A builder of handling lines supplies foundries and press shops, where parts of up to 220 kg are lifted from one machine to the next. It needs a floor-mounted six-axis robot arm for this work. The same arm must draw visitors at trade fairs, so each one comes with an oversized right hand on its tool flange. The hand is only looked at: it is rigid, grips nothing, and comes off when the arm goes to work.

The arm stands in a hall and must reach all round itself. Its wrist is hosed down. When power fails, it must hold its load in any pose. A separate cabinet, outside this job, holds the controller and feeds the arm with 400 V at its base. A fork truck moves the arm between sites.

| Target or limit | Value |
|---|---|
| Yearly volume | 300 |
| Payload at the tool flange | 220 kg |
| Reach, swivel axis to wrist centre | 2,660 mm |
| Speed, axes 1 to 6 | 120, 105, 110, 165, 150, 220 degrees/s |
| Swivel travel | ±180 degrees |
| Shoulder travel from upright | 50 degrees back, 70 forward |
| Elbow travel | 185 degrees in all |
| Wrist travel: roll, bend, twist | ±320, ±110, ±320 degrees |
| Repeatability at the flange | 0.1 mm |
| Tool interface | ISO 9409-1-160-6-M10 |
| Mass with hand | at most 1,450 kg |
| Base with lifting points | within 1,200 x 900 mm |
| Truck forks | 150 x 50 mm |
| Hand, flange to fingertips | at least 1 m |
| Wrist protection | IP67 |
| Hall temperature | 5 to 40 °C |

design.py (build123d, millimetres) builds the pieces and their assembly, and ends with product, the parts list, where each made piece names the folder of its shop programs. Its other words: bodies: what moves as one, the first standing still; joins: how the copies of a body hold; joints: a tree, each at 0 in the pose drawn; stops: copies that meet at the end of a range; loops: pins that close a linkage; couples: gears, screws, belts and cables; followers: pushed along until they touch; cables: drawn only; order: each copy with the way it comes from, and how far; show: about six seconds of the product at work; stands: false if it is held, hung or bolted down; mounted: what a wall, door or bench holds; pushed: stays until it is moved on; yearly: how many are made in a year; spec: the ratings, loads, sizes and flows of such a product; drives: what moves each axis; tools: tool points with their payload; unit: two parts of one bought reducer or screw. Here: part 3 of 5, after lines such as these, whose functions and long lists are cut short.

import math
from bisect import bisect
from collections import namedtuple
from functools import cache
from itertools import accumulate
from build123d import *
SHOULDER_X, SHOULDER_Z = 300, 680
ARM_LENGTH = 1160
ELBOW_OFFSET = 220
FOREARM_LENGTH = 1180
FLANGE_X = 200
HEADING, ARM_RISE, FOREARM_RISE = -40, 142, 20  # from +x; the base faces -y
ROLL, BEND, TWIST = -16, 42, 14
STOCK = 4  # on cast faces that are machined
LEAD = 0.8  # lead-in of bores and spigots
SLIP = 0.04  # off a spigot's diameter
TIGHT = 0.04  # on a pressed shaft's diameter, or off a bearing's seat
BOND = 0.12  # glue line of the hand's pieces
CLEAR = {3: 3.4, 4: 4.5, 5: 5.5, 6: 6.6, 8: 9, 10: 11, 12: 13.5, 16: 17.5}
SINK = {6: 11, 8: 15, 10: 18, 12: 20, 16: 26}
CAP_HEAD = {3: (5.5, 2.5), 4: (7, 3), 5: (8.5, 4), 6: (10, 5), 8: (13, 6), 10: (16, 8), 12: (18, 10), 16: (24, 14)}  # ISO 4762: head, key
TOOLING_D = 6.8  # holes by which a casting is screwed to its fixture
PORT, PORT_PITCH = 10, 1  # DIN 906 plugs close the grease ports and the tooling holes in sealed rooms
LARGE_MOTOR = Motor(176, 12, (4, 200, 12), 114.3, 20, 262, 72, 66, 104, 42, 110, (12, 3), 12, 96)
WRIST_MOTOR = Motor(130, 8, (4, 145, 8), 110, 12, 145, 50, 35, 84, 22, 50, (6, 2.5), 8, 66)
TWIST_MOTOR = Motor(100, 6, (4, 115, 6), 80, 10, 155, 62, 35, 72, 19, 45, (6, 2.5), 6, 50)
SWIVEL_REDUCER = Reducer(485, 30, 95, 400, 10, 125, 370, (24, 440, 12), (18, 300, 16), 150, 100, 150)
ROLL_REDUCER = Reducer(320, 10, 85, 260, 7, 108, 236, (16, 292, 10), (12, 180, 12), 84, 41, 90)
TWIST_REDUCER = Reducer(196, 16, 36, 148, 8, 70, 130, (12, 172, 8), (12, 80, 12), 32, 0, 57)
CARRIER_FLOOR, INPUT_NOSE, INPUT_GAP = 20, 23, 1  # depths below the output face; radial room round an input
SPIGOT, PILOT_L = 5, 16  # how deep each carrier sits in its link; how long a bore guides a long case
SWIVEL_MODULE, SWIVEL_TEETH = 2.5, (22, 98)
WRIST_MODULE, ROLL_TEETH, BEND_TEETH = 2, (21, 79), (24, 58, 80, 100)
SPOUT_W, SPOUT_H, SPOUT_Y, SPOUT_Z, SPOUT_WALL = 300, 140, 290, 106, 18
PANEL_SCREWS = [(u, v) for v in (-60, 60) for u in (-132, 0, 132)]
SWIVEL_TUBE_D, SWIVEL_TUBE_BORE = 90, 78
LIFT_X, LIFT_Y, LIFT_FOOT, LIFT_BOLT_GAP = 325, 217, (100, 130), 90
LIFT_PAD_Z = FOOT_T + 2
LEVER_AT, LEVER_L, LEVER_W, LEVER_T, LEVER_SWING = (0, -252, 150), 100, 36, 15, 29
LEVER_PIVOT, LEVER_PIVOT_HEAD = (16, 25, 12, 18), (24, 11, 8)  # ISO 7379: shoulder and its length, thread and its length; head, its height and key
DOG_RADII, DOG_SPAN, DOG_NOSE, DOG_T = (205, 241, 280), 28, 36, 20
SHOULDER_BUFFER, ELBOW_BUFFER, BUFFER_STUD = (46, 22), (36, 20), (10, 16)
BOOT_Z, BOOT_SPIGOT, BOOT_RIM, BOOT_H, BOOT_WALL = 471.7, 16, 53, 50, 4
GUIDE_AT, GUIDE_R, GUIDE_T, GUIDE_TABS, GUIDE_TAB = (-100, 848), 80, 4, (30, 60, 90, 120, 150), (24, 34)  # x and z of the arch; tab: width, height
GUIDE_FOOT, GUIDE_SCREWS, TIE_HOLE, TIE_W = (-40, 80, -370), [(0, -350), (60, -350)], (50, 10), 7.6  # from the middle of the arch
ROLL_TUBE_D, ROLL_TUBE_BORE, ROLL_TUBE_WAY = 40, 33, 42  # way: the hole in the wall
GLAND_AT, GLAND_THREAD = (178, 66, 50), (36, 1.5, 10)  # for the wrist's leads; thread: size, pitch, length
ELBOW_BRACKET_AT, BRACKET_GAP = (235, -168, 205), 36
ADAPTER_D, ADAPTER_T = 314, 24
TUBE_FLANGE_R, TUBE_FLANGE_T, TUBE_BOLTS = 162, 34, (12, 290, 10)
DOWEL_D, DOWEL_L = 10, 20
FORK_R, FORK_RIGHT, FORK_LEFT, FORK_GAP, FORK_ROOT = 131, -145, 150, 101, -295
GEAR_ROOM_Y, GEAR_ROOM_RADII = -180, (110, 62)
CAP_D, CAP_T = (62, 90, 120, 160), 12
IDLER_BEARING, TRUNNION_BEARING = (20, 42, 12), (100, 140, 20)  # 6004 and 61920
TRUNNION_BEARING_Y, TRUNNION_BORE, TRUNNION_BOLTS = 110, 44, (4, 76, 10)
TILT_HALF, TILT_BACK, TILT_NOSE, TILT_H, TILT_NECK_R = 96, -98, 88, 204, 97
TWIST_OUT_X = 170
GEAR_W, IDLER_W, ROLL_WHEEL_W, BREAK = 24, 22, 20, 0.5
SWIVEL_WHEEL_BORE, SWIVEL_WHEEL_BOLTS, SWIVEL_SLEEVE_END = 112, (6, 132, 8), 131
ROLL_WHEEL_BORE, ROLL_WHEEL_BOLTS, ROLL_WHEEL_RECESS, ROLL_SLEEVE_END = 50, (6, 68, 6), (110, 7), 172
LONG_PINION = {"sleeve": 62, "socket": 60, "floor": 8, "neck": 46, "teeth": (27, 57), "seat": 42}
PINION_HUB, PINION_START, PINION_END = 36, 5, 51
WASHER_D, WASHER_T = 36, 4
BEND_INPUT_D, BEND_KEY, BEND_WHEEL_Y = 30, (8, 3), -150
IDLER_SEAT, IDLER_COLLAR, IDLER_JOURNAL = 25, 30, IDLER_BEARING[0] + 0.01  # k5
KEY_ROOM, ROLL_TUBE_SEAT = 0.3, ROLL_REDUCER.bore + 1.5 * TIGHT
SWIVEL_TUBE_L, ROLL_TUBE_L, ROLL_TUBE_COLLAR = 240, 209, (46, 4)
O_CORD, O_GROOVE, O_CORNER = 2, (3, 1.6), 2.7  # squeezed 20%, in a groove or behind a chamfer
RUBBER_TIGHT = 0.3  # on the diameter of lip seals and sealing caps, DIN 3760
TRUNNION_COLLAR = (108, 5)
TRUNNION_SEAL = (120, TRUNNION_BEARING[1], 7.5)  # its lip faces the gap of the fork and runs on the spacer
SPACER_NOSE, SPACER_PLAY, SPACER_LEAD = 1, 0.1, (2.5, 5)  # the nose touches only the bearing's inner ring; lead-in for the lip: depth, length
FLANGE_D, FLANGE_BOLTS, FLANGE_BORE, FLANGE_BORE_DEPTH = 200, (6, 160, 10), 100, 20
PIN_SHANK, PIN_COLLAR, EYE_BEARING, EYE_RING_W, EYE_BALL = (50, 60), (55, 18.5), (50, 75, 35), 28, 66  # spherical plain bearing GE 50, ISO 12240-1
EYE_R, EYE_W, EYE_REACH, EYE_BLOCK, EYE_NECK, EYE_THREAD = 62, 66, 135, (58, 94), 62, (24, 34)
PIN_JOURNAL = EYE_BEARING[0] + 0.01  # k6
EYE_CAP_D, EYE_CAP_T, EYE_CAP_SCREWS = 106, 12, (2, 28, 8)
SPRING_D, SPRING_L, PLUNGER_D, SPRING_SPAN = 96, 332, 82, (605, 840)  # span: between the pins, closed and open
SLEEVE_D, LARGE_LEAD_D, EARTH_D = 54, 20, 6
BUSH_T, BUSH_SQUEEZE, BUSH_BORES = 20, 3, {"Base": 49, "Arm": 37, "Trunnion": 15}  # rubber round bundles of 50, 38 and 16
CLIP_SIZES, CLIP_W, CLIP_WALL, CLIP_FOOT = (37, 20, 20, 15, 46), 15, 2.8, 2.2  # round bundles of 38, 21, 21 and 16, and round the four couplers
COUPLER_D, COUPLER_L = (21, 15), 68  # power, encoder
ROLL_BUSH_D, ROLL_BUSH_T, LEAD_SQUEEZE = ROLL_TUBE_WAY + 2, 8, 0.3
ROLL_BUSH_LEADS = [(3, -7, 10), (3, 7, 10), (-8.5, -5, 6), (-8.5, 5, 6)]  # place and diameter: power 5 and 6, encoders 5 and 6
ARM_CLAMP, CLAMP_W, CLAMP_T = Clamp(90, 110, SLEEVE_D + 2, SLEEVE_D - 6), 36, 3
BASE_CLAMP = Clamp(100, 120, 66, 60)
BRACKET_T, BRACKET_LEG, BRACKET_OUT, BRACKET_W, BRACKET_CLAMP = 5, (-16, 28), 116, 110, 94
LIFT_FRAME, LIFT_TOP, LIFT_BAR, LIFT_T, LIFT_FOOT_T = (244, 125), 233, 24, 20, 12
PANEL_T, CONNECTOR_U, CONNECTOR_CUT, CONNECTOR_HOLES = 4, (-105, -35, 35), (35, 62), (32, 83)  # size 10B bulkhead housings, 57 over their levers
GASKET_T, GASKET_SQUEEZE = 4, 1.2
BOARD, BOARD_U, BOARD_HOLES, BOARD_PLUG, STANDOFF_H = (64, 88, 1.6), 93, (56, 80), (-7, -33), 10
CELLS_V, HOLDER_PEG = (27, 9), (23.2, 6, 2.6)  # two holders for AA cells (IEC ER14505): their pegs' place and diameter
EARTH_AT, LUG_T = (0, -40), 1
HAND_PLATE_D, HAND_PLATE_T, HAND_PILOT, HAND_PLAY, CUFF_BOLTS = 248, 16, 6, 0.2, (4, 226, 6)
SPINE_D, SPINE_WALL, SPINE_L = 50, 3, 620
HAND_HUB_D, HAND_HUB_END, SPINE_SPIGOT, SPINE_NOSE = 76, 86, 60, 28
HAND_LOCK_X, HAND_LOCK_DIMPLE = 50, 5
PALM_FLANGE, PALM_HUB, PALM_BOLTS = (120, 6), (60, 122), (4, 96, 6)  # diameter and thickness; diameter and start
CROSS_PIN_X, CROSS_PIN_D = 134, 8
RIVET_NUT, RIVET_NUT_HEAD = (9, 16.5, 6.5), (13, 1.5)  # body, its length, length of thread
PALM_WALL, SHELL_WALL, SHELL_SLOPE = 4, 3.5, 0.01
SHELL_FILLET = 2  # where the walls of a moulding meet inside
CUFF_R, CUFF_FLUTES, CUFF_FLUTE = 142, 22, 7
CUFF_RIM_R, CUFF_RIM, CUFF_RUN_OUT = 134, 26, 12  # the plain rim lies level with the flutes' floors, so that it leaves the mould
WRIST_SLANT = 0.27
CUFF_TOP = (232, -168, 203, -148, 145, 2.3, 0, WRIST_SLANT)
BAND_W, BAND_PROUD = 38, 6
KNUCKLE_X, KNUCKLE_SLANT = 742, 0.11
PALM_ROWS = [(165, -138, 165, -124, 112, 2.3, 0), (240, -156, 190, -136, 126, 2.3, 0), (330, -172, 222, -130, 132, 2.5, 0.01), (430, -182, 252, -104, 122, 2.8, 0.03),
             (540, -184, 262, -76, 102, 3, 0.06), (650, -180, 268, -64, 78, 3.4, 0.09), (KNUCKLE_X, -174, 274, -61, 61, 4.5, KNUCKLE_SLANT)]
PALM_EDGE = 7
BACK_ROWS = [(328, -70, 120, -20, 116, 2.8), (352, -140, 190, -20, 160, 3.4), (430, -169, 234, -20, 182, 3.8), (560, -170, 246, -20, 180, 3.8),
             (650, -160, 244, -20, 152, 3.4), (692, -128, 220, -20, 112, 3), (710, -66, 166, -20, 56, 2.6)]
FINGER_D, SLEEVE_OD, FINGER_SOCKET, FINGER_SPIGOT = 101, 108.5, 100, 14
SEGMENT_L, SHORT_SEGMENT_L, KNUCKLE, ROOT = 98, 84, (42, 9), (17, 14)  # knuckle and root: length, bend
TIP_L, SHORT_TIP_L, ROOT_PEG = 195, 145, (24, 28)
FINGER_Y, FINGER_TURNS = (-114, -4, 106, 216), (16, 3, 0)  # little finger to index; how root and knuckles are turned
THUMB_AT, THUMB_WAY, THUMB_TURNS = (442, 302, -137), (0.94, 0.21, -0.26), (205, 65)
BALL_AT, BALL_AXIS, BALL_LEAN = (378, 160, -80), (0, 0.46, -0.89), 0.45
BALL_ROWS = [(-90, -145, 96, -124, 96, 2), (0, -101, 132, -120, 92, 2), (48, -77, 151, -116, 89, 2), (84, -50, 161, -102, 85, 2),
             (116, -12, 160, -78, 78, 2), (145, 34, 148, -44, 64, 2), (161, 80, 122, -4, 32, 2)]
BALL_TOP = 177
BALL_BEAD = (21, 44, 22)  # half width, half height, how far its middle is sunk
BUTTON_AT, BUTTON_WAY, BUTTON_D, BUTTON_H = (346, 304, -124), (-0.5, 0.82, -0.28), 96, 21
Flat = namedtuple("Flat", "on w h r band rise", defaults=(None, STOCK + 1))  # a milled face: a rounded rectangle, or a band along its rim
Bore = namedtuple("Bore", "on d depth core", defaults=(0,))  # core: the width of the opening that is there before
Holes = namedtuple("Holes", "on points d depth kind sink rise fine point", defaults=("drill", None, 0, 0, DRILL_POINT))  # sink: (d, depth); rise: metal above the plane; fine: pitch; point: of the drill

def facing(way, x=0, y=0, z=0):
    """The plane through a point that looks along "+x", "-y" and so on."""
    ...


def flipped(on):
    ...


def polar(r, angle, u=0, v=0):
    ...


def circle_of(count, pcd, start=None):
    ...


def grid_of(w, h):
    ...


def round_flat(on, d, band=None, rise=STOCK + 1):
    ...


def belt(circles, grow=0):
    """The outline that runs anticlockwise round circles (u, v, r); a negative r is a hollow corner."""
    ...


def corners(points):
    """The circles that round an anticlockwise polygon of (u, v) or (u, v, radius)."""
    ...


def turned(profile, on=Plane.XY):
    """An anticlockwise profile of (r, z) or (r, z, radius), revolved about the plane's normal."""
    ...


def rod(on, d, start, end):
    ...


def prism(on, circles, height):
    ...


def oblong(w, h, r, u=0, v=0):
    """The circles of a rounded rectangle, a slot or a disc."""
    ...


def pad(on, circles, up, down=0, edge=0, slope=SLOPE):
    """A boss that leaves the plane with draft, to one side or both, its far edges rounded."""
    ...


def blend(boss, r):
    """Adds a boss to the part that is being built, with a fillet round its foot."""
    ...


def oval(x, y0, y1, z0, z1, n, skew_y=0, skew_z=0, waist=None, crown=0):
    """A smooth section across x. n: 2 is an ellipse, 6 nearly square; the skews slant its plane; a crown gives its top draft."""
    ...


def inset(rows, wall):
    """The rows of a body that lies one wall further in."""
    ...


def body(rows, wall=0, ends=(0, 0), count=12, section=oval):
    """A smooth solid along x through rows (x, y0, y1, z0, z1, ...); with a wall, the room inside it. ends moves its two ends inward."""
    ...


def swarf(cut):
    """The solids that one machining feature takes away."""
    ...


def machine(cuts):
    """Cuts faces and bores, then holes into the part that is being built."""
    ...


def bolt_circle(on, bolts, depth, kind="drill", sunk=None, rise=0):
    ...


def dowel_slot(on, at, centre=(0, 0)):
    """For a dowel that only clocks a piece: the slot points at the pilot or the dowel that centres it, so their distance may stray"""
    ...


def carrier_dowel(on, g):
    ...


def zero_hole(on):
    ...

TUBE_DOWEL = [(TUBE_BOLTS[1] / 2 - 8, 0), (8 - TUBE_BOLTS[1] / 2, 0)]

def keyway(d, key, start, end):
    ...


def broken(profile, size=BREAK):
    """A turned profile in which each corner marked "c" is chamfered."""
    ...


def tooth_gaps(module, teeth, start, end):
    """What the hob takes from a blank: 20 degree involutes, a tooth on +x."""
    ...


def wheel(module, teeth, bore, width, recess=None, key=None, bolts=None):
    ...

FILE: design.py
def swivel_wheel_cuts():
    return {"bolts": bolt_circle(facing("+z", z=GEAR_W), SWIVEL_WHEEL_BOLTS, GEAR_W + 1)}


def roll_wheel_cuts():
    return {"bolts": bolt_circle(facing("+z", z=ROLL_WHEEL_W - ROLL_WHEEL_RECESS[1]), ROLL_WHEEL_BOLTS, ROLL_WHEEL_W)}


def make_swivel_wheel():
    return wheel(SWIVEL_MODULE, SWIVEL_TEETH[1], SWIVEL_WHEEL_BORE, GEAR_W, bolts=swivel_wheel_cuts())


def make_roll_wheel():
    return wheel(WRIST_MODULE, ROLL_TEETH[1], ROLL_WHEEL_BORE, ROLL_WHEEL_W, ROLL_WHEEL_RECESS, bolts=roll_wheel_cuts())


def make_small_idler():
    return wheel(WRIST_MODULE, BEND_TEETH[1], IDLER_SEAT, IDLER_W)


def make_large_idler():
    return wheel(WRIST_MODULE, BEND_TEETH[2], IDLER_SEAT, IDLER_W)


def make_bend_wheel():
    return wheel(WRIST_MODULE, BEND_TEETH[3], BEND_INPUT_D, IDLER_W, key=BEND_KEY)


def swivel_pinion_profile():
    p, r, tip = LONG_PINION, LARGE_MOTOR.shaft / 2, SWIVEL_MODULE * (SWIVEL_TEETH[0] + 2) / 2
    start, end = p["teeth"]
    return broken([(r, -p["socket"], "c"), (p["sleeve"] / 2, -p["socket"], "c"), (p["sleeve"] / 2, p["floor"]), (p["neck"] / 2, p["floor"]), (p["neck"] / 2, start), (tip, start),
                   (tip, end), (SINK[12] / 2, end), (SINK[12] / 2, p["seat"]), (CLEAR[12] / 2, p["seat"]), (CLEAR[12] / 2, 0), (r, 0)])


def swivel_pinion_cuts():
    return {"keyway run-out": Holes(facing("+x", LONG_PINION["sleeve"] / 2), [(0, -7)], 13, 14)}


def make_swivel_pinion():
    """A long pinion that slides over the motor's shaft; its origin is the shaft's end."""
    with BuildPart() as pinion:
        add(turned(swivel_pinion_profile()))
        add(tooth_gaps(SWIVEL_MODULE, SWIVEL_TEETH[0], LONG_PINION["teeth"][0] - 1, LONG_PINION["teeth"][1] + 1), mode=Mode.SUBTRACT)
        add(keyway(LARGE_MOTOR.shaft, LARGE_MOTOR.key, -LONG_PINION["socket"] - 1, -2.5), mode=Mode.SUBTRACT)
        machine(swivel_pinion_cuts())
    return pinion.part


def wrist_pinion_profile(teeth):
    r, tip, start = WRIST_MOTOR.shaft / 2, WRIST_MODULE * (teeth + 2) / 2, PINION_END - GEAR_W
    return broken([(r, PINION_START, "c"), (PINION_HUB / 2, PINION_START, "c"), (PINION_HUB / 2, start), (tip, start), (tip, PINION_END), (r, PINION_END, "c")])


def wrist_pinion(teeth):
    """For axes 4 and 5; its origin is the motor's flange."""
    with BuildPart() as pinion:
        add(turned(wrist_pinion_profile(teeth)))
        add(tooth_gaps(WRIST_MODULE, teeth, PINION_END - GEAR_W - 1, PINION_END + 1), mode=Mode.SUBTRACT)
        add(keyway(WRIST_MOTOR.shaft, WRIST_MOTOR.key, 0, PINION_END + 1), mode=Mode.SUBTRACT)
    return pinion.part


def turned_piece(profile, cuts=None):
    with BuildPart() as piece:
        with BuildSketch(Plane.XZ):
            add(Face(belt(corners(profile))))
        revolve(axis=Axis.Z)
        if cuts:
            machine(cuts)
    return piece.part


def ring_profile(bore, d, start, end):
    return [(bore / 2, start), (d / 2, start), (d / 2, end), (bore / 2, end)]


def make_end_washer():
    return plate([(0, 0, WASHER_D / 2)], WASHER_T, rounds([(0, 0)], CLEAR[8]))

def idler_shaft_profile():
    """Its origin is the cheek's joint face."""
    journal, width, span, gear = IDLER_JOURNAL / 2, IDLER_BEARING[2], FORK_RIGHT - GEAR_ROOM_Y, FORK_RIGHT - BEND_WHEEL_Y
    seat, collar = (IDLER_SEAT + TIGHT) / 2, IDLER_COLLAR / 2
    return broken([(0, -width), (journal, -width, "c"), (journal, 0), (seat, 0), (seat, 1), (collar, 1), (collar, gear), (seat, gear), (seat, span, "c"),
                   (journal, span), (journal, span + width, "c"), (0, span + width)])


def make_idler_shaft():
    return turned_piece(idler_shaft_profile())


def swivel_tube_profile():
    r, bore = SWIVEL_TUBE_D / 2, SWIVEL_TUBE_BORE / 2
    return broken([(bore, 0, "c"), (r + TIGHT, 0, "c"), (r + TIGHT, 22), (r, 24), (r, SWIVEL_TUBE_L - 5), (r - 1.8, SWIVEL_TUBE_L), (bore, SWIVEL_TUBE_L, "c")], 1)


def make_swivel_tube():
    return turned_piece(swivel_tube_profile())


def roll_tube_profile():
    """Its origin is the output face of reducer 4; the seal track passes the carrier's bore with room, and both mouths are flared."""
    r, bore, (collar, high) = ROLL_TUBE_D / 2, ROLL_TUBE_BORE / 2, ROLL_TUBE_COLLAR
    return broken([(bore, 4 - ROLL_TUBE_L), (bore + 1.5, -ROLL_TUBE_L), (r - 1, -ROLL_TUBE_L), (r, 3 - ROLL_TUBE_L), (r, -CARRIER_FLOOR - 2), (ROLL_TUBE_SEAT / 2, -CARRIER_FLOOR),
                   (ROLL_TUBE_SEAT / 2, 0), (collar / 2, 0), (collar / 2, high, "c"), (bore + 1.5, high), (bore, high - 4)])


def make_roll_tube():
    return turned_piece(roll_tube_profile())


SPACER_L = TRUNNION_BEARING_Y - TILT_HALF
TRUNNION_L = SPACER_L + TRUNNION_BEARING[2] + TRUNNION_COLLAR[1]


def trunnion_profile():
    """It has no spigot: its bearing centres it on the reducer's axis, and only then are its screws tightened."""
    r, bore, (collar, high) = TRUNNION_BEARING[0] / 2, TRUNNION_BORE / 2, TRUNNION_COLLAR
    return broken([(bore, 0, "c"), (r - SLIP / 2 - BREAK, 0), (r - SLIP / 2, BREAK), (r - SLIP / 2, SPACER_L - 1), (r + 0.01, SPACER_L + 1), (r + 0.01, TRUNNION_L - high),
                   (collar / 2, TRUNNION_L - high), (collar / 2, TRUNNION_L, "c"), (bore, TRUNNION_L, "c")], 1)


def trunnion_cuts():
    return {"bolts": bolt_circle(facing("+z", z=TRUNNION_L), TRUNNION_BOLTS, TRUNNION_L + 0.5, sunk=15)}


def make_trunnion():
    return turned_piece(trunnion_profile(), trunnion_cuts())


def trunnion_spacer_profile():
    """The track of the trunnion's seal. Its O-ring seals it to the bend housing, turns it and holds it against the bearing."""
    bore, nose, track, end = TRUNNION_BEARING[0] / 2, TRUNNION_COLLAR[0] / 2, TRUNNION_SEAL[0] / 2, SPACER_L - SPACER_NOSE
    return broken([(bore, O_CORNER), (bore + O_CORNER - SPACER_PLAY, SPACER_PLAY), (track - SPACER_LEAD[0], SPACER_PLAY), (track, SPACER_LEAD[1]),
                   (track, end, "c"), (nose, end), (nose, SPACER_L), (bore, SPACER_L, "c")])


def make_trunnion_spacer():
    return turned_piece(trunnion_spacer_profile())


def tool_flange_profile():
    """Its origin is the face that takes the tool."""
    seat = TWIST_OUT_X - FLANGE_X
    return broken([(20, seat), (TWIST_REDUCER.carrier / 2, seat), (TWIST_REDUCER.carrier / 2, seat - SPIGOT, "c"), (FLANGE_D / 2, seat - SPIGOT, "c"), (FLANGE_D / 2, 0, "c"),
                   (FLANGE_BORE / 2, 0, "c"), (FLANGE_BORE / 2, -FLANGE_BORE_DEPTH), (20, -FLANGE_BORE_DEPTH)], LEAD)


FLANGE_DOWEL = [(FLANGE_BOLTS[1] / 2, 0)]


def tool_flange_cuts():
    return {"carrier bolts": bolt_circle(facing("+z", z=-FLANGE_BORE_DEPTH), TWIST_REDUCER.out_bolts, 13),
            "tool bolts": bolt_circle(Plane.XY, FLANGE_BOLTS, 18, "tap"),
            "carrier dowel": carrier_dowel(facing("-z", z=TWIST_OUT_X - FLANGE_X), TWIST_REDUCER),
            "twist zero": zero_hole(facing("-y", 0, -FLANGE_D / 2, -28)),
            "dowel": Holes(Plane.XY, FLANGE_DOWEL, DOWEL_D, DOWEL_L / 2, "ream")}


def make_tool_flange():
    return turned_piece(tool_flange_profile(), tool_flange_cuts())


@cache
def roll_adapter_skin():
    """Drawn on its rear face."""
    with BuildPart() as skin:
        add(turned([(30, 11), (72, 11), (76, -STOCK), (ADAPTER_D / 2, -STOCK), (ADAPTER_D / 2 - 1, ADAPTER_T + STOCK), (76, ADAPTER_T + STOCK), (72, ADAPTER_T - 6), (31, ADAPTER_T - 6)]))
    return skin.part


def roll_adapter_cuts():
    rear, front = facing("-z"), facing("+z", z=ADAPTER_T)
    return {"rear face": round_flat(rear, ADAPTER_D + 10, 92),
            "carrier seat": Bore(rear, ROLL_REDUCER.carrier, SPIGOT, 144),
            "front face": round_flat(front, ADAPTER_D + 10, 92),
            "carrier bolts": bolt_circle(front, ROLL_REDUCER.out_bolts, ADAPTER_T - SPIGOT + 1),
            "carrier dowel": carrier_dowel(rear.offset(-SPIGOT), ROLL_REDUCER),
            "tube bolts": bolt_circle(front, TUBE_BOLTS, ADAPTER_T + 3, "tap"),
            "dowels": Holes(front, TUBE_DOWEL, DOWEL_D, DOWEL_L / 2, "ream"),
            "tooling holes": Holes(front.offset(-6), circle_of(3, 100), TOOLING_D, 8)}


def make_roll_adapter():
    with BuildPart() as adapter:
        add(roll_adapter_skin())
        machine(roll_adapter_cuts())
    return adapter.part


# ================================================================ balancer
@cache
def balancer_eye_skin():
    """Its origin is the middle of the bearing; the spring lies along x."""
    half, (length, high) = EYE_W / 2, EYE_BLOCK
    with BuildPart() as skin:
        add(pad(Plane.XY, [(0, 0, EYE_R)], half + 3, half + 3, edge=6))
        add(pad(Plane.XY, oblong(length + 3, high, 8, EYE_REACH + 2 - length / 2), half, half, edge=5))
        blend(pad(Plane.XY, oblong(70, EYE_NECK, 5, EYE_R), half - 9, half - 9, edge=3), 3)
    return skin.part


def balancer_eye_cuts():
    outer, inner, end = facing("+z", z=EYE_W / 2), facing("-z", z=-EYE_W / 2), facing("+x", EYE_REACH)
    return {"inner face": round_flat(inner, 2 * EYE_R + 4, 40), "outer face": round_flat(outer, 2 * EYE_R + 4, 40),
            "shoulder bore": Bore(inner, EYE_BEARING[1] - 5, (EYE_W - EYE_RING_W) / 2 + 1, 64),
            "bearing seat": Bore(outer, EYE_BEARING[1] - TIGHT / 2, (EYE_W + EYE_RING_W) / 2, 64),  # M7
            "end face": Flat(end, EYE_BLOCK[1] + 20, EYE_W + 20, 25),
            "spring thread": Holes(end, [(0, 0)], EYE_THREAD[0], EYE_THREAD[1] + 6, "tap")}


def make_balancer_eye():
    with BuildPart() as eye:
        add(balancer_eye_skin())
        machine(balancer_eye_cuts())
    return eye.part


PIN_END = PIN_COLLAR[1] + EYE_BEARING[2]


def balancer_pin_profile():
    """Its origin is the face of the boss that it is pressed into."""
    shank, journal = (PIN_SHANK[0] + 2 * TIGHT) / 2, PIN_JOURNAL / 2
    return broken([(0, -PIN_SHANK[1]), (shank, -PIN_SHANK[1], "c"), (shank, 0), (PIN_COLLAR[0] / 2, 0), (PIN_COLLAR[0] / 2, PIN_COLLAR[1]), (journal, PIN_COLLAR[1]),
                   (journal, PIN_END, "c"), (0, PIN_END)], 1)


def balancer_pin_cuts():
    return {"cap screws": bolt_circle(facing("+z", z=PIN_END), EYE_CAP_SCREWS, 18, "tap")}


def make_balancer_pin():
    return turned_piece(balancer_pin_profile(), balancer_pin_cuts())


EYE_CAP_H = (EYE_W - EYE_BEARING[2]) / 2 + 2 + EYE_CAP_T


def eye_cap_profile():
    under, neck, rim, bevel = EYE_CAP_H - EYE_CAP_T, PIN_COLLAR[0] / 2, EYE_CAP_D / 2, 2.5
    return broken([(0, 0), (neck, 0, "c"), (neck, under), (rim, under, "c"), (rim, EYE_CAP_H - bevel), (rim - bevel, EYE_CAP_H), (0, EYE_CAP_H)])


def eye_cap_cuts():
    return {"screws": bolt_circle(facing("+z", z=EYE_CAP_H), EYE_CAP_SCREWS, EYE_CAP_H + 0.5, sunk=9)}


def make_eye_cap():
    return turned_piece(eye_cap_profile(), eye_cap_cuts())


PISTON_T, SPRING_HEAD = 24, 30
SPRING_STROKE = SPRING_SPAN[1] - SPRING_SPAN[0]


def make_spring_barrel():
    """Its origin is the shoulder of its stud."""
    r, bore, stud, top = SPRING_D / 2, PLUNGER_D / 2, EYE_THREAD[0] / 2, SPRING_L - SPRING_HEAD
    floor = top - PISTON_T - SPRING_STROKE
    return turned_piece([(0, -EYE_THREAD[1]), (stud, -EYE_THREAD[1]), (stud, 0), (r, 0, 3), (r, SPRING_L - 14), (r + 2, SPRING_L - 14), (r + 2, SPRING_L, 1),
                         (bore + 0.05, SPRING_L), (bore + 0.05, top), (bore + 2.05, top), (bore + 2.05, floor), (0, floor)])


def make_spring_plunger():
    r, stud = PLUNGER_D / 2, EYE_THREAD[0] / 2
    neck = SPRING_SPAN[1] - 2 * EYE_REACH - SPRING_L + SPRING_HEAD
    return turned_piece([(0, -EYE_THREAD[1]), (stud, -EYE_THREAD[1]), (stud, 0), (r, 0, 3), (r, neck), (r + 2, neck), (r + 2, neck + PISTON_T),
                         (r - 5, neck + PISTON_T), (r - 5, 25), (0, 25)])


def stop_buffer(d, high):
    stud, length = BUFFER_STUD
    return turned_piece([(0, -length), (stud / 2, -length), (stud / 2, 0), (d / 2, 0), (d / 2 - 1, high, 5), (8, high), (8, high - 8), (0, high - 8)])


# ================================================================ sheet metal
def lift_frame_outline():
    """Origin: the middle of its foot's top; x outward."""
    (w, h), top, heel = LIFT_FRAME, LIFT_TOP - LIFT_PAD_Z - LIFT_FOOT_T, 6 - LIFT_FOOT[0] / 2
    outer = corners([(heel, 0), (-heel, 0), (heel + 140, top - h, 10), (heel + w, top - h, 14), (heel + w, top, 14), (heel, top, 14)])
    return outer, oblong(w - 2 * LIFT_BAR, h - 2 * LIFT_BAR, 8, heel + w / 2, top - h / 2)


def plate(outline, thickness, openings=()):
    with BuildPart() as sheet:
        with BuildSketch():
            add(Face(belt(outline)))
            for opening in openings:
                add(Face(belt(opening)), mode=Mode.SUBTRACT)
        extrude(amount=thickness)
    return sheet.part


def rounds(points, d):
    return [[(u, v, d / 2)] for u, v in points]


def make_lift_frame():
    outer, window = lift_frame_outline()
    return plate(outer, LIFT_T, [window])


LIFT_FOOT_OUTLINE, LIFT_FOOT_HOLES = oblong(*LIFT_FOOT, 12), circle_of(2, LIFT_BOLT_GAP)


def make_lift_foot():
    return plate(LIFT_FOOT_OUTLINE, LIFT_FOOT_T, rounds(LIFT_FOOT_HOLES, CLEAR[16]))


def harness_clamp(c):
    """A hat-shaped strap; it squeezes the rubber bush that is bonded into it round the harness, which runs along y."""
    t, inner, end = CLAMP_T, c.wide / 2, c.length / 2
    half = [(inner, c.high, t), (inner, 0, 2 * t), (end, 0, 0), (end, t, 0), (inner + t, t, t), (inner + t, c.high + t, 2 * t)]
    with BuildPart() as clamp:
        with BuildSketch(Plane.XZ):
            add(Face(belt(corners(half + [(-u, v, r) for u, v, r in half[::-1]]))))
        extrude(amount=CLAMP_W / 2, both=True)
        with Locations(*circle_of(2, c.gap, 0)):
            Hole(CLEAR[6] / 2)
    return clamp.part


BUSH_OUTLINES = {**{name: oblong(c.wide, c.high + BUSH_SQUEEZE, 5) for name, c in (("Base", BASE_CLAMP), ("Arm", ARM_CLAMP))},
                 "Trunnion": [(0, 0, (TRUNNION_BORE + BUSH_SQUEEZE) / 2)], "Roll": [(0, 0, ROLL_BUSH_D / 2)]}
ROLL_BUSH_OPENINGS = [[(u, v, (d - LEAD_SQUEEZE) / 2)] for u, v, d in ROLL_BUSH_LEADS]


def cable_bush(name):
    """Rubber that a clamp or a bore squeezes onto the leads; it is slit on one side with a knife, which is not drawn"""
    return plate(BUSH_OUTLINES[name], BUSH_T, rounds([(0, 0)], BUSH_BORES[name]))


def make_roll_bush():
    """It shuts the wall behind the roll tube and keeps the wrist dry. Each lead has a hole of its own, with a knife slit to the rim that is not drawn"""
    return plate(BUSH_OUTLINES["Roll"], ROLL_BUSH_T, ROLL_BUSH_OPENINGS)


GUIDE_ROOT = GUIDE_R - 2 * GUIDE_T
GUIDE_OPENINGS = rounds(GUIDE_SCREWS, CLEAR[8]) + rounds([polar(TIE_HOLE[0], angle) for angle in GUIDE_TABS[::2]], TIE_HOLE[1])


def guide_outline(*reach):
    """The guide's flat part; with a reach, its tabs as well, before they are bent."""
    (left, right, foot), half = GUIDE_FOOT, GUIDE_TAB[0] / 2
    tab = [(r, -half) for r in (GUIDE_ROOT, *reach)] + [(r, half) for r in (*reach, GUIDE_ROOT)]
    arch = [(*polar(aside, angle + 90, *polar(r, angle)), BREAK * len(reach)) for angle in GUIDE_TABS for r, aside in tab]
    return corners([(left, foot, 8), (right, foot, 8), (GUIDE_ROOT, 0), *arch, (-GUIDE_ROOT, 0)])


def make_harness_guide():
    """An upright plate beside motor 1; its bent tabs are the saddle over which the harness is tied."""
    t, r, (width, high) = GUIDE_T, GUIDE_R, GUIDE_TAB
    with BuildPart() as guide:
        add(plate(guide_outline(), t, GUIDE_OPENINGS))
        with BuildSketch(*[Plane.XZ.rotated((0, 0, angle)) for angle in GUIDE_TABS]):
            add(Face(belt(corners([(GUIDE_ROOT - 1, 0), (r, 0, 2 * t), (r, high), (r - t, high), (r - t, t, t), (GUIDE_ROOT - 1, t)]))))
        extrude(amount=width / 2, both=True)
    return guide.part


LEVER_OUTLINE = [(0, 0, LEVER_W / 2 - 3), (0, 30, LEVER_W / 2), (0, LEVER_L, LEVER_W / 2), (0, 30, LEVER_W / 2)]


def stop_lever_cuts():
    return {"pivot": Holes(facing("+z", z=LEVER_T), [(0, 0)], LEVER_PIVOT[0] + 0.2, LEVER_T + 1)}


def make_stop_lever():
    with BuildPart() as lever:
        add(plate(LEVER_OUTLINE, LEVER_T))
        machine(stop_lever_cuts())
    return lever.part


DOG_SCREWS = [p for p in circle_of(*SWIVEL_REDUCER.case_bolts[:2]) if p[0] < polar(SWIVEL_REDUCER.case_bolts[1] / 2, 180 - DOG_SPAN)[0]]


def stop_dog_outline():
    """Its origin is on axis 1; the nose points to the turntable's back."""
    inner, outer, nose = DOG_RADII
    half = [(nose, DOG_NOSE / 2, 3), (outer, DOG_NOSE / 2, 3), (*polar(outer + 2, DOG_SPAN / 2), 40), (*polar(outer, DOG_SPAN), 6), (*polar(inner, DOG_SPAN), 4)]
    hollow = (inner / math.cos(math.radians(DOG_SPAN)), 0, inner - 15)
    return corners([(-u, -v, r) for u, v, r in [*half, hollow, *[(u, -v, r) for u, v, r in half[::-1]]]])


def stop_dog_cuts():
    return {"screws": Holes(facing("+z", z=DOG_T), DOG_SCREWS, CLEAR[12], DOG_T + 1)}


def make_stop_dog():
    with BuildPart() as dog:
        add(plate(stop_dog_outline(), DOG_T))
        machine(stop_dog_cuts())
    return dog.part


def elbow_bracket_cuts():
    return {"clamp screws": Holes(facing("+x", BRACKET_LEG[1], 0, BRACKET_CLAMP), circle_of(2, ARM_CLAMP.gap, 0), CLEAR[6], BRACKET_T + 2)}


def make_elbow_bracket():
    t, (heel, toe) = BRACKET_T, BRACKET_LEG
    with BuildPart() as bracket:
        with BuildSketch(Plane.XZ):
            add(Face(belt(corners([(heel, 0), (toe, 0, 2 * t), (toe, BRACKET_OUT), (toe - t, BRACKET_OUT), (toe - t, t, t), (heel, t)]))))
        extrude(amount=BRACKET_W / 2, both=True)
        with Locations(*circle_of(2, BRACKET_GAP)):
            Hole(CLEAR[6] / 2)
        machine(elbow_bracket_cuts())
    return bracket.part


CONNECTOR_SCREWS = [(u + a, b) for u in CONNECTOR_U for a, b in grid_of(*CONNECTOR_HOLES)]
STANDOFFS = [(BOARD_U + a, b) for a, b in grid_of(*BOARD_HOLES)]
PANEL_OUTLINE = oblong(SPOUT_W, SPOUT_H, 6)
PANEL_OPENINGS = [oblong(*CONNECTOR_CUT, 2, u) for u in CONNECTOR_U] + rounds(PANEL_SCREWS, CLEAR[6])


def connector_plate_cuts():
    top = facing("+z", z=PANEL_T)
    return {name: Holes(top, points, size, PANEL_T + 2, "tap") for name, points, size in (("connectors", CONNECTOR_SCREWS, 4), ("standoffs", STANDOFFS, 3), ("earth", [EARTH_AT], 4))}


def make_connector_plate():
    with BuildPart() as panel:
        add(plate(PANEL_OUTLINE, PANEL_T, PANEL_OPENINGS))
        machine(connector_plate_cuts())
    return panel.part


GASKET_OPENINGS = [oblong(SPOUT_W - 2 * SPOUT_WALL, SPOUT_H - 2 * SPOUT_WALL, 16), *rounds(PANEL_SCREWS, CLEAR[6])]


def make_panel_gasket():
    return plate(PANEL_OUTLINE, GASKET_T, GASKET_OPENINGS)


def swivel_boot_body(hollow=False):
    spigot, neck = SWIVEL_TUBE_D / 2 + 3.8, SLEEVE_D / 2 - 0.5
    outside = [(spigot - 1.5, -BOOT_SPIGOT), (spigot - 0.2, 3 - BOOT_SPIGOT), (spigot, 0), (BOOT_RIM, 0), (BOOT_RIM - 0.2, BOOT_WALL, 2), (spigot - 2, BOOT_WALL + 1, 2),
               (neck + 2.5, BOOT_H - 10, 6), (neck + 2, BOOT_H)]
    inside = [(spigot - BOOT_WALL - 1, -BOOT_SPIGOT), (spigot - BOOT_WALL - 1.4, 2, 3), (neck + 0.2, BOOT_H - 12, 6), (neck, BOOT_H)]
    return turned([(0, -BOOT_SPIGOT), *(inside if hollow else outside), (0, BOOT_H)])


def make_swivel_boot():
    """A rubber cone that shuts the top of axis 1; its lip wipes the harness's sleeve and lets it twist."""
    return moulding(swivel_boot_body(), swivel_boot_body(True))


def make_battery_board():
    return plate(oblong(*BOARD[:2], 2), BOARD[2], rounds(grid_of(*BOARD_HOLES), 3.2) + rounds([(-s * HOLDER_PEG[0], v + s * HOLDER_PEG[1]) for v in CELLS_V for s in (-1, 1)], HOLDER_PEG[2]))


# ================================================================ standard parts
@cache
def cap_screw(size, length):
    head, key = CAP_HEAD[size]
    with BuildPart() as screw:
        add(turned(broken([(0, -length), (size / 2, -length, "c"), (size / 2, 0), (head / 2, 0), (head / 2, size, "c"), (0, size)], size / 14)))
        with BuildSketch(Plane.XY.offset(size)):
            RegularPolygon(key / 2, 6, major_radius=False)
        extrude(amount=-0.55 * size, mode=Mode.SUBTRACT)
    return screw.part


def make_grease_plug():
    with BuildPart() as plug:
        add(rod(Plane.XY, PORT, -8, 0))
        with BuildSketch():
            RegularPolygon(2.5, 6, major_radius=False)
        extrude(amount=-5, mode=Mode.SUBTRACT)
    return plug.part


def washer(size):
    return turned_piece(ring_profile(*size[:2], 0, size[2]))


def make_lock_nut():
    with BuildPart() as nut:
        with BuildSketch():
            RegularPolygon(5, 6, major_radius=False)
        extrude(amount=5.2)
        add(pad(Plane.XY.offset(5.2), [(0, 0, 4.7)], 1.8, slope=0.39))
        Hole(3)
    return nut.part


def dowel(d, length):
    return turned_piece(broken([(0, 0), (d / 2, 0, "c"), (d / 2, length, "c"), (0, length)], d / 10))


def make_shoulder_screw():
    (d, length, size, deep), (head, high, key) = LEVER_PIVOT, LEVER_PIVOT_HEAD
    with BuildPart() as screw:
        add(turned(broken([(0, -deep), (size / 2, -deep, "c"), (size / 2, 0), (d / 2, 0), (d / 2, length), (head / 2, length), (head / 2, length + high, "c"), (0, length + high)])))
        with BuildSketch(Plane.XY.offset(length + high)):
            RegularPolygon(key / 2, 6, major_radius=False)
        extrude(amount=-5, mode=Mode.SUBTRACT)
    return screw.part


def make_grease_nipple():
    with BuildPart() as nipple:
        with BuildSketch():
            RegularPolygon(5.5, 6, major_radius=False)
        extrude(amount=3)
        add(turned([(0, -5.5), (PORT / 2, -5.5), (PORT / 2, 1), (3, 3), (2.5, 4.4), (2.5, 5.8), (3.25, 6.8), (3.25, 8), (1.6, 10.5), (0, 10.5)]))
    return nipple.part


def make_cable_gland():
    size, _, length = GLAND_THREAD
    with BuildPart() as gland:
        with BuildSketch(Plane.XY, Plane.XY.offset(9)):
            RegularPolygon(20, 6, major_radius=False)
        extrude(amount=6)
        add(turned([(0, -length), (size / 2, -length), (size / 2, 1), (19, 1), (19, 24, 5), (0, 24)]))
        Hole(13.5)
    return gland.part


def make_rivet_nut():
    """Drawn without the collar that setting folds up behind the wall"""
    (d, length, threaded), (head, high) = RIVET_NUT, RIVET_NUT_HEAD
    return turned_piece([(3, -length), (d / 2, -length), (d / 2, 0), (head / 2, 0), (head / 2, high), (3.6, high), (3.6, threaded - length), (3, threaded - length)])


def clip_middle(d):
    """Where the leads pass a P-clip, from the foot of its screw."""
    return Pos(-d / 2 - 9, 0, d / 2 + CLIP_WALL)


def p_clip(d, width=CLIP_W + 2, wall=CLIP_WALL - 0.1):
    """A loop with an eye for one screw; a clip's steel band and rubber lining are one solid"""
    loop = facing("+y", *clip_middle(d).position)
    with BuildPart() as clip:
        add(prism(Plane.XY, corners([(loop.origin.X, -CLIP_W / 2), (7.5, -CLIP_W / 2, 6), (7.5, CLIP_W / 2, 6), (loop.origin.X, CLIP_W / 2)]), CLIP_FOOT))
        Hole(3.2)
        add(rod(loop, d + 2 * wall, -width / 2, width / 2))
        add(rod(loop, d, -CLIP_W, CLIP_W), mode=Mode.SUBTRACT)
    return clip.part


SADDLE = (GUIDE_R + SLEEVE_D / 2, 14)  # the harness's middle on the guide, clear of the encoder of motor 1: radius, height


def make_cable_tie():
    """As it lies round the harness and a tab of the guide."""
    loop = [(TIE_HOLE[0] + 5, GUIDE_T / 2, 3), (*SADDLE, SLEEVE_D / 2), (GUIDE_R - GUIDE_T + 1, GUIDE_TAB[1] - 1, 1.45)]
    with BuildPart() as tie:
        add(plate([(u, v, r + 1.6) for u, v, r in loop], TIE_W, [loop]))
        add(prism(facing("+z", SADDLE[0] + SLEEVE_D / 2 + 4, SADDLE[1], -2.2), oblong(7.6, 12, 1), 12))
    return tie.part


def coupler(d):
    """A keyed plug and socket, mated and drawn as one"""
    half = [(d * 0.35, 0), (d * 0.35, 10), (d * 0.45, 12), (d * 0.45, 26), (d / 2, 26)]
    return turned_piece([(0, 0), *half, *[(r, COUPLER_L - z) for r, z in half[::-1]], (0, COUPLER_L)])


def spherical_rings():
    bore, outside, width = EYE_BEARING
    with BuildPart() as inner:
        add(turned(ring_profile(bore, outside, 0, width)))
        with Locations((0, 0, width / 2)):
            Sphere(EYE_BALL / 2, mode=Mode.INTERSECT)
    with BuildPart() as outer:
        add(turned(ring_profile(bore, outside, (width - EYE_RING_W) / 2, (width + EYE_RING_W) / 2)))
        with Locations((0, 0, width / 2)):
            Sphere(EYE_BALL / 2 + 0.05, mode=Mode.SUBTRACT)
    return inner.part, outer.part


def bearing_rings(size):
    bore, outside, width = size
    race = round(bore + 0.32 * (outside - bore), 1)
    return turned_piece(ring_profile(bore, race, 0, width)), turned_piece(broken([(race / 2 + 0.05, 0), (outside / 2, 0, "c"), (outside / 2, width, "c"), (race / 2 + 0.05, width)], 0.3))


def lip_seal(size):
    r, outside, w = size[0] / 2, (size[1] + RUBBER_TIGHT) / 2, size[2]
    return turned_piece([(r + 0.2 * w, 0), (outside, 0), (outside, w), (outside - 1.5, w), (outside - 1.5, 0.3 * w), (r + 0.35 * w, 0.3 * w), (r + 0.35 * w, 0.95 * w), (r + 0.2 * w, 0.95 * w), (r, 0.72 * w)])


def sealing_cap(d):
    r = (d + RUBBER_TIGHT) / 2
    return turned_piece(broken([(d / 2 - 3, -CAP_T), (r, -CAP_T, "c"), (r, 0, 1.5), (0, 0), (0, -2.5), (d / 2 - 3, -2.5)]))


def make_connector():
    with BuildPart() as connector:
        for s in (-1, 1):  # the two locking levers
            add(prism(Plane.XY.offset(14), oblong(57, 36, 4, 0, s * 34), 12))
            add(prism(Plane.XY.offset(14), oblong(45, 20, 2, 0, s * 38), 12), mode=Mode.SUBTRACT)
        add(prism(Plane.XY, oblong(43, 93, 4), 4))
        add(prism(Plane.XY, oblong(43, 72, 5), 29))
        add(prism(Plane.XY, oblong(CONNECTOR_CUT[0] - 1, CONNECTOR_CUT[1] - 2, 2), -20))
        add(prism(Plane.XY.offset(14), oblong(35, 64, 3), 15), mode=Mode.SUBTRACT)
        with Locations(*grid_of(*CONNECTOR_HOLES)):
            Hole(CLEAR[4] / 2)
    return connector.part


def make_standoff():
    with BuildPart() as standoff:
        with BuildSketch():
            RegularPolygon(2.75, 6, major_radius=False)
        extrude(amount=STANDOFF_H)
        add(rod(Plane.XY, 3, -PANEL_T, 0))
        add(rod(Plane.XY, 3, STANDOFF_H - 7, STANDOFF_H), mode=Mode.SUBTRACT)
    return standoff.part


def earth_lug(size):
    return plate([(0, 0, size), (14, 0, EARTH_D / 2 + 0.5)], LUG_T, rounds([(0, 0)], size + 0.4))


# ================================================================ display hand
def hand_adapter_profile():
    bore, pilot, rim = SPINE_D / 2, (FLANGE_BORE - HAND_PLAY) / 2, HAND_PLATE_D / 2
    return broken([(bore, -HAND_PILOT), (pilot, -HAND_PILOT, "c"), (pilot, 0), (FLANGE_D / 2, 0, "c"), (FLANGE_D / 2, SHELL_WALL), (rim, SHELL_WALL, "c"),
                   (rim, HAND_PLATE_T, "c"), (HAND_HUB_D / 2, HAND_PLATE_T), (HAND_HUB_D / 2, HAND_HUB_END, "c"), (bore, HAND_HUB_END, "c")], LEAD)


def lock_seat(r):
    """Where the screw that locks the spine in its hub passes this radius; it stands toward the back of the hand."""
    return facing("+y", 0, r, HAND_LOCK_X)


def hand_adapter_cuts():
    front = facing("+z", z=HAND_PLATE_T)
    return {"flange bolts": bolt_circle(front, FLANGE_BOLTS, HAND_PLATE_T + 0.5), "cuff screws": bolt_circle(front, CUFF_BOLTS, HAND_PLATE_T, "tap"),
            "dowel slot": dowel_slot(facing("-z"), FLANGE_DOWEL[0]), "lock": Holes(lock_seat(HAND_HUB_D / 2), [(0, 0)], 8, 17, "tap")}


def make_hand_adapter():
    return turned_piece(hand_adapter_profile(), hand_adapter_cuts())


def cross_pin_hole(piece_at, d):
    """The pin that ties the palm flange to the spine and its stub passes through a piece of this diameter."""
    return {"cross pin": Holes(Plane(piece_at.inverse() * facing("+y", 0, d / 2, CROSS_PIN_X).location), [(0, 0)], CROSS_PIN_D, d + 1, "ream")}


PALM_FLANGE_FACE = PALM_ROWS[0][0] - RIVET_NUT_HEAD[1]


def palm_flange_profile():
    (d, thick), (hub, start), bore = PALM_FLANGE, PALM_HUB, SPINE_D / 2 + 0.1
    return broken([(bore, start, "c"), (hub / 2, start, "c"), (hub / 2, PALM_FLANGE_FACE - thick), (d / 2, PALM_FLANGE_FACE - thick, "c"), (d / 2, PALM_FLANGE_FACE, "c"), (bore, PALM_FLANGE_FACE, "c")])


def palm_flange_cuts():
    return {"screws": bolt_circle(facing("-z", z=PALM_FLANGE_FACE - PALM_FLANGE[1]), PALM_BOLTS, PALM_FLANGE[1] + 1), **cross_pin_hole(Location(), PALM_HUB[0])}


def make_palm_flange():
    return turned_piece(palm_flange_profile(), palm_flange_cuts())


def hand_spine_cuts():
    return cross_pin_hole(Pos(0, 0, HAND_HUB_END), SPINE_D)


def make_hand_spine():
    return turned_piece(ring_profile(SPINE_D - 2 * SPINE_WALL, SPINE_D, 0, SPINE_L), hand_spine_cuts())


def spine_end_profile(length):
    """Its origin is the shoulder against the tube; the bonded spigot lies toward -z."""
    r, spigot = SPINE_D / 2 - SLIP, SPINE_D / 2 - SPINE_WALL - 0.1
    return broken([(0, -SPINE_SPIGOT), (spigot, -SPINE_SPIGOT, "c"), (spigot, 0), (r, 0), (r, length, "c"), (0, length)], LEAD)


STUB_AT, NOSE_AT = facing("-z", z=HAND_HUB_END).location, Pos(0, 0, HAND_HUB_END + SPINE_L)  # from the tool flange


def spine_stub_cuts():
    return {"dimple": Holes(Plane(STUB_AT.inverse() * lock_seat(SPINE_D / 2).location), [(0, 0)], CLEAR[8], HAND_LOCK_DIMPLE), **cross_pin_hole(STUB_AT, SPINE_D - 2 * SPINE_WALL)}


def spine_nose_cuts():
    """The peg of the ring finger's root carries the palm's far end on the spine."""
    root = (facing("+x").location * NOSE_AT).inverse() * finger_places(1)[0]
    return {"peg": Holes(Plane(root).offset(-ROOT[0] - 8), [(0, 0)], ROOT_PEG[0], ROOT_PEG[1] - 7, rise=4)}


def make_spine_stub():
    return turned_piece(spine_end_profile(HAND_HUB_END + HAND_PILOT), spine_stub_cuts())


def make_spine_nose():
    return turned_piece(spine_end_profile(SPINE_NOSE), spine_nose_cuts())


def moulding(skin, *hollows):
    with BuildPart() as shell:
        add(skin)
        for hollow in hollows:
            add(hollow, mode=Mode.SUBTRACT)
    return shell.part


def fluted(*row):
    """An oval section with the cuff's flutes; they lie on rays from the axis, so that they leave the mould."""
    x, y0, y1, z0, z1, n, _, slant, flute = row
    points = []
    for k in range(4 * CUFF_FLUTES):
        (c, s), deep = polar(1, 90 * k / CUFF_FLUTES), flute * (0, 0.3, 1, 0.3)[k % 4]
        r = CUFF_R
        for _ in range(5):
            r /= (abs((2 * r * c - y0 - y1) / (y1 - y0)) ** n + abs((2 * r * s - z0 - z1) / (z1 - z0)) ** n) ** (1 / n)
        y, z = (r - deep) * c, (r - deep) * s
        points.append(Vector(x + slant * z, y, z))
    at = lambda k: points[k % len(points)]
    return Wire([Edge.make_spline([at(k + i) for i in range(5)], [at(k + 1) - at(k - 1), at(k + 5) - at(k + 3)]) for k in range(0, len(points), 4)])


def wrist_plane(along=0):
    return Plane((CUFF_TOP[0] + along, 0, 0), x_dir=(0, 1, 0), z_dir=(1, 0, -WRIST_SLANT))

def cuff_body(wall=0):
    foot = ((wall, CUFF_RIM_R, 0), (CUFF_RIM, CUFF_RIM_R + 0.5, 0), (CUFF_RIM + CUFF_RUN_OUT, CUFF_R, CUFF_FLUTE))
    rows = [(x, -r, r, -r, r, 2, 0, 0, flute) for x, r, flute in foot] + [(CUFF_TOP[0] + wall / 4, *CUFF_TOP[1:], CUFF_FLUTE)]
    return Solid.make_loft([fluted(*row) for row in inset(rows, wall)], ruled=True)


def cuff_room():
    with BuildPart() as room:
        add(cuff_body(SHELL_WALL))
        fillet(room.faces().sort_by(Axis.X)[0].edges(), SHELL_FILLET)
    return room.part


def cuff_holes():
    floor = facing("-x", SHELL_WALL + 1)
    return [pad(floor, circle, SHELL_WALL + 1) for circle in rounds([(0, 0)], FLANGE_D + 1) + rounds(circle_of(*CUFF_BOLTS[:2]), CLEAR[6] + 0.4)]


def cuff_cuts():
    return {"key hole": Holes(facing("+z", HAND_LOCK_X, 0, CUFF_R - CUFF_FLUTE), [(0, 0)], SINK[8], 8, rise=5)}


def make_cuff():
    return moulding(cuff_body(), cuff_room(), cuff_holes(), swarf(cuff_cuts()["key hole"]))


def waisted(x, y0, y1, z0, z1, n, slant=0):
    """A section that is widest at z = 0, where the mould parts."""
    return oval(x, y0, y1, z0, z1, n, slant, waist=0)


@cache
def palm_body(wall=0):
    return body(PALM_ROWS, wall, (wall, wall), section=waisted)


def palm_skin(wall=0):
    solid = palm_body(wall)
    return solid.fillet(PALM_EDGE - wall, [e for e in solid.edges() if e.is_closed])


def make_palm():
    with BuildPart() as palm:
        add(palm_skin())
        add(palm_skin(PALM_WALL), mode=Mode.SUBTRACT)
        machine(palm_cuts())
    return palm.part


def peg_hole(root):
    return Holes(Plane(root).offset(-ROOT[0]), [(0, 0)], ROOT_PEG[0], 10, rise=4)


def palm_cuts():
    heel = facing("-x", PALM_ROWS[0][0])
    return {"spine": Holes(heel, [(0, 0)], SPINE_D + 1, 3 * PALM_WALL), "rivet nuts": Holes(heel, circle_of(*PALM_BOLTS[:2]), RIVET_NUT[0], 2 * PALM_WALL),
            **{f"finger {k + 1}": peg_hole(finger_places(k)[0]) for k in range(4)}}


def band_body():
    x, y0, y1, z0, z1, *shape = CUFF_TOP
    rows = [(x + BAND_W * along, y0 - out, y1 + out, z0 - out, z1 + out, *shape)
            for along, out in ((0, 1), (0.2, BAND_PROUD - 1.6), (0.5, BAND_PROUD), (0.8, BAND_PROUD - 1.6), (1, 1))]
    return Solid.make_loft([oval(*row) for row in rows])


def band_beds():
    return palm_body(-BOND), BALL_SEAT * bead_ring(-0.5)


def make_wrist_band():
    return moulding(band_body(), *band_beds())


def back_plate_body(wall=0):
    return body(BACK_ROWS, wall, (wall / 4, wall / 4), 16, waisted)


def make_back_plate():
    return moulding(back_plate_body(), back_plate_body(SHELL_WALL), palm_body(-BOND))


# Ball and bead are drawn with z along the way that they leave their moulds.
BALL_PULL = Plane((0, 0, 0), x_dir=(0, 0, 1), z_dir=(1, BALL_LEAN, 0))
BALL_SEAT = Plane(Plane(BALL_AT, x_dir=BALL_AXIS, z_dir=(1, 0, 0)).location * BALL_PULL.location)
THUMB_SEAT = Plane(THUMB_AT, x_dir=Vector(0, 0, 1).cross(Vector(THUMB_WAY)).cross(Vector(THUMB_WAY)), z_dir=THUMB_WAY)
BUTTON_SEAT = Plane(BUTTON_AT, z_dir=BUTTON_WAY)
ROOT_FOOT = Pos(0, 0, -ROOT[0]) * Rot(0, -ROOT[1], 0)


def palm_under_ball(wall=-BOND):
    return BALL_SEAT.location.inverse() * palm_body(wall)


def ball_dome(wall=0):
    return BALL_PULL.location.inverse() * body(BALL_ROWS, wall, (-wall, wall), 14)


def ball_body(wall=0):
    """The dome, with flats for the thumb's root, the button and the sprue."""
    with BuildPart() as ball:
        add(ball_dome(wall))
        for seat in (thumb_places()[0] * ROOT_FOOT, BUTTON_SEAT.location):
            split(bisect_by=Plane(BALL_SEAT.location.inverse() * seat).offset(-wall), keep=Keep.BOTTOM)
        split(bisect_by=Plane.XY.offset(BALL_TOP - wall), keep=Keep.BOTTOM)
    return ball.part


def ball_room():
    with BuildPart() as room:
        add(ball_body(SHELL_WALL))
        fillet(room.edges() - room.faces().sort_by(Axis.Z)[0].edges(), SHELL_FILLET)
    return room.part


def thumb_ball_cuts():
    return {"thumb": peg_hole(BALL_SEAT.location.inverse() * thumb_places()[0])}


def make_thumb_ball():
    return moulding(ball_body(), ball_room(), palm_under_ball(), swarf(thumb_ball_cuts()["thumb"]))


def bead_ring(wall=0):
    """The raised bead along the line where the ball of the thumb meets the palm."""
    wide, high, sunk = BALL_BEAD
    flank = lambda solid: solid.faces().sort_by(SortBy.AREA)[-1]
    line = Wire(flank(ball_dome(-3)).intersect(flank(palm_under_ball())).edges())
    path = Edge.make_spline([line @ (k / 12) for k in range(12)], periodic=True)
    across = lambda t: Plane(path @ t - (0, 0, sunk), x_dir=(0, 0, -1), z_dir=((path % t).X, (path % t).Y, 0))
    halves = [Solid.make_loft([Wire([Edge.make_ellipse(high - wall, wide - wall, across(k % 20 / 20))]) for k in range(start, start + 11)]) for start in (0, 10)]
    return halves[0] + halves[1]


def make_thumb_bead():
    return moulding(bead_ring(), palm_under_ball(), ball_dome(-BOND))


def button_body(wall=0):
    r, top = BUTTON_D / 2 - wall, BUTTON_H - wall
    return turned([(0, -wall), (r, -wall), (r - 0.5, top - 4, 9 - wall), (BUTTON_D / 5, top, 60), (0, top)])


def make_thumb_button():
    return moulding(button_body(), button_body(SHELL_WALL))


def finger_segment(length):
    """A sleeve, drafted from its middle."""
    r, socket, taper = SLEEVE_OD / 2, FINGER_SOCKET / 2, SHELL_SLOPE * length / 2
    return turned_piece([(socket, 0), (r - taper, 0, 3), (r, length / 2), (r - taper, length, 3), (socket, length), (socket - taper, length / 2)])


def tip_body(length, wall=0):
    r, top = SLEEVE_OD / 2 - 0.5 - wall, length - wall
    return turned([(0, 0), (r, 0), (r - SHELL_SLOPE * (length - 95), length - 95, 200 - wall), (r - 17 + wall / 6, top, 38 - wall), (0, top)])


TIP_WALL = (SLEEVE_OD - FINGER_SOCKET) / 2 - 0.5


def make_finger_segment():
    return finger_segment(SEGMENT_L)


def make_short_segment():
    return finger_segment(SHORT_SEGMENT_L)


def make_finger_tip():
    return moulding(tip_body(TIP_L), tip_body(TIP_L, TIP_WALL))


def make_short_tip():
    return moulding(tip_body(SHORT_TIP_L), tip_body(SHORT_TIP_L, TIP_WALL))


KNUCKLE_R = KNUCKLE[0] / math.radians(KNUCKLE[1])
HALF_KNUCKLE = Pos(KNUCKLE_R, 0, 0) * Rot(0, KNUCKLE[1] / 2, 0) * Pos(-KNUCKLE_R, 0, 0)  # from its middle to one end; it bends toward x
FINGER_BORE = FINGER_SOCKET - 6.4


def finger_spigot(on):
    r = FINGER_SOCKET / 2 - 0.05
    end = r - SHELL_SLOPE * FINGER_SPIGOT
    return turned([(0, -1), (r, -1), (end, FINGER_SPIGOT - LEAD), (end - LEAD, FINGER_SPIGOT), (0, FINGER_SPIGOT)], on)


def knuckle_skin():
    start = Plane(HALF_KNUCKLE.inverse())
    with BuildPart() as skin:
        with BuildSketch(start):
            Circle(FINGER_D / 2)
        revolve(axis=Axis((KNUCKLE_R, 0, 0), (0, 1, 0)), revolution_arc=KNUCKLE[1])
        add([finger_spigot(Plane(HALF_KNUCKLE)), finger_spigot(flipped(start))])
    return skin.part


def knuckle_bore(way):
    return pad(facing(way, 0.8), [(0, 0, FINGER_BORE / 2 - 0.3)], 45, slope=-SHELL_SLOPE)


def make_knuckle():
    return moulding(knuckle_skin(), knuckle_bore("+z"), knuckle_bore("-z"))


def root_body(wall=0):
    """A cup with a slanted floor and a peg; its origin is the shoulder on which the first segment stands."""
    depth = ROOT[0] + ROOT_PEG[1]
    with BuildPart() as root:
        if wall:
            add(pad(facing("-z", z=FINGER_SPIGOT + 1), [(0, 0, FINGER_BORE / 2)], 50, slope=SHELL_SLOPE))
        else:
            add([pad(facing("-z"), [(0, 0, FINGER_D / 2)], depth), finger_spigot(Plane.XY)])
        split(bisect_by=Plane(ROOT_FOOT).offset(wall))
        if wall:
            fillet(root.faces().filter_by(GeomType.PLANE).sort_by(Axis.Z)[0].edges(), SHELL_FILLET)
        add(pad(facing("-z", z=-9), [(0, 0, ROOT_PEG[0] / 2 - 0.03 - wall)], depth - 9 - wall, edge=SHELL_FILLET if wall else 1, slope=SHELL_SLOPE))
    return root.part


def make_finger_root():
    return moulding(root_body(), root_body(3))


def finger_places(k):
    """Root, first segment, knuckle, second segment, knuckle and tip of one finger."""
    seat = Plane((KNUCKLE_X + KNUCKLE_SLANT * FINGER_Y[k], FINGER_Y[k], 0), x_dir=(0, 0, -1), z_dir=(1, -KNUCKLE_SLANT, 0))
    return digit_places(seat.location * Rot(0, 0, FINGER_TURNS[0]) * ROOT_FOOT.inverse(), SEGMENT_L if k else SHORT_SEGMENT_L, FINGER_TURNS[1:])


def thumb_places():
    return digit_places(THUMB_SEAT.location * Rot(0, 0, THUMB_TURNS[0]), SEGMENT_L, THUMB_TURNS[1:])


def digit_places(root, length, turns):
    places = [root, root]
    for turn in turns:
        places.append(places[-1] * Pos(0, 0, length) * Rot(0, 0, turn) * HALF_KNUCKLE)
        places.append(places[-1] * HALF_KNUCKLE)
    return places


# ================================================================ where everything stands
BASE = Location()
TURNTABLE = Rot(0, 0, HEADING)
ARM = TURNTABLE * Pos(SHOULDER_X, 0, SHOULDER_Z) * Rot(0, -ARM_RISE, 0)
ELBOW = ARM * Pos(ARM_LENGTH, 0, 0) * Rot(0, ARM_RISE - FOREARM_RISE, 0)
FOREARM = ELBOW * Pos(FOREARM_LENGTH, 0, ELBOW_OFFSET) * Rot(ROLL, 0, 0)
WRIST = FOREARM * Rot(0, -BEND, 0)
HAND = WRIST * Pos(FLANGE_X, 0, 0) * Rot(TWIST, 0, 0)


def spot(frame, on=Plane.XY, z=0, turn=0):
    return frame * on.location * Pos(0, 0, z) * Rot(0, 0, turn)


def over(place, z=0, turn=0):
    """A place on the same axis that looks the other way."""
    return place * Pos(0, 0, z) * Rot(180, 0, 0) * Rot(0, 0, turn)


def spread(place, points, z=0):
    return [place * Pos(u, v, z) for u, v in points]


def way(place, x=0, y=0, z=1):
    return (place * Pos(x, y, z)).position - place.position


def seated(frame, holes, z=0):
    """The places of the screws that go into these holes."""
    return spread(spot(frame, holes.on), holes.points, z - (holes.sink[1] if holes.sink else 0))


MOTORS = [LARGE_MOTOR] * 3 + [WRIST_MOTOR] * 2 + [TWIST_MOTOR]
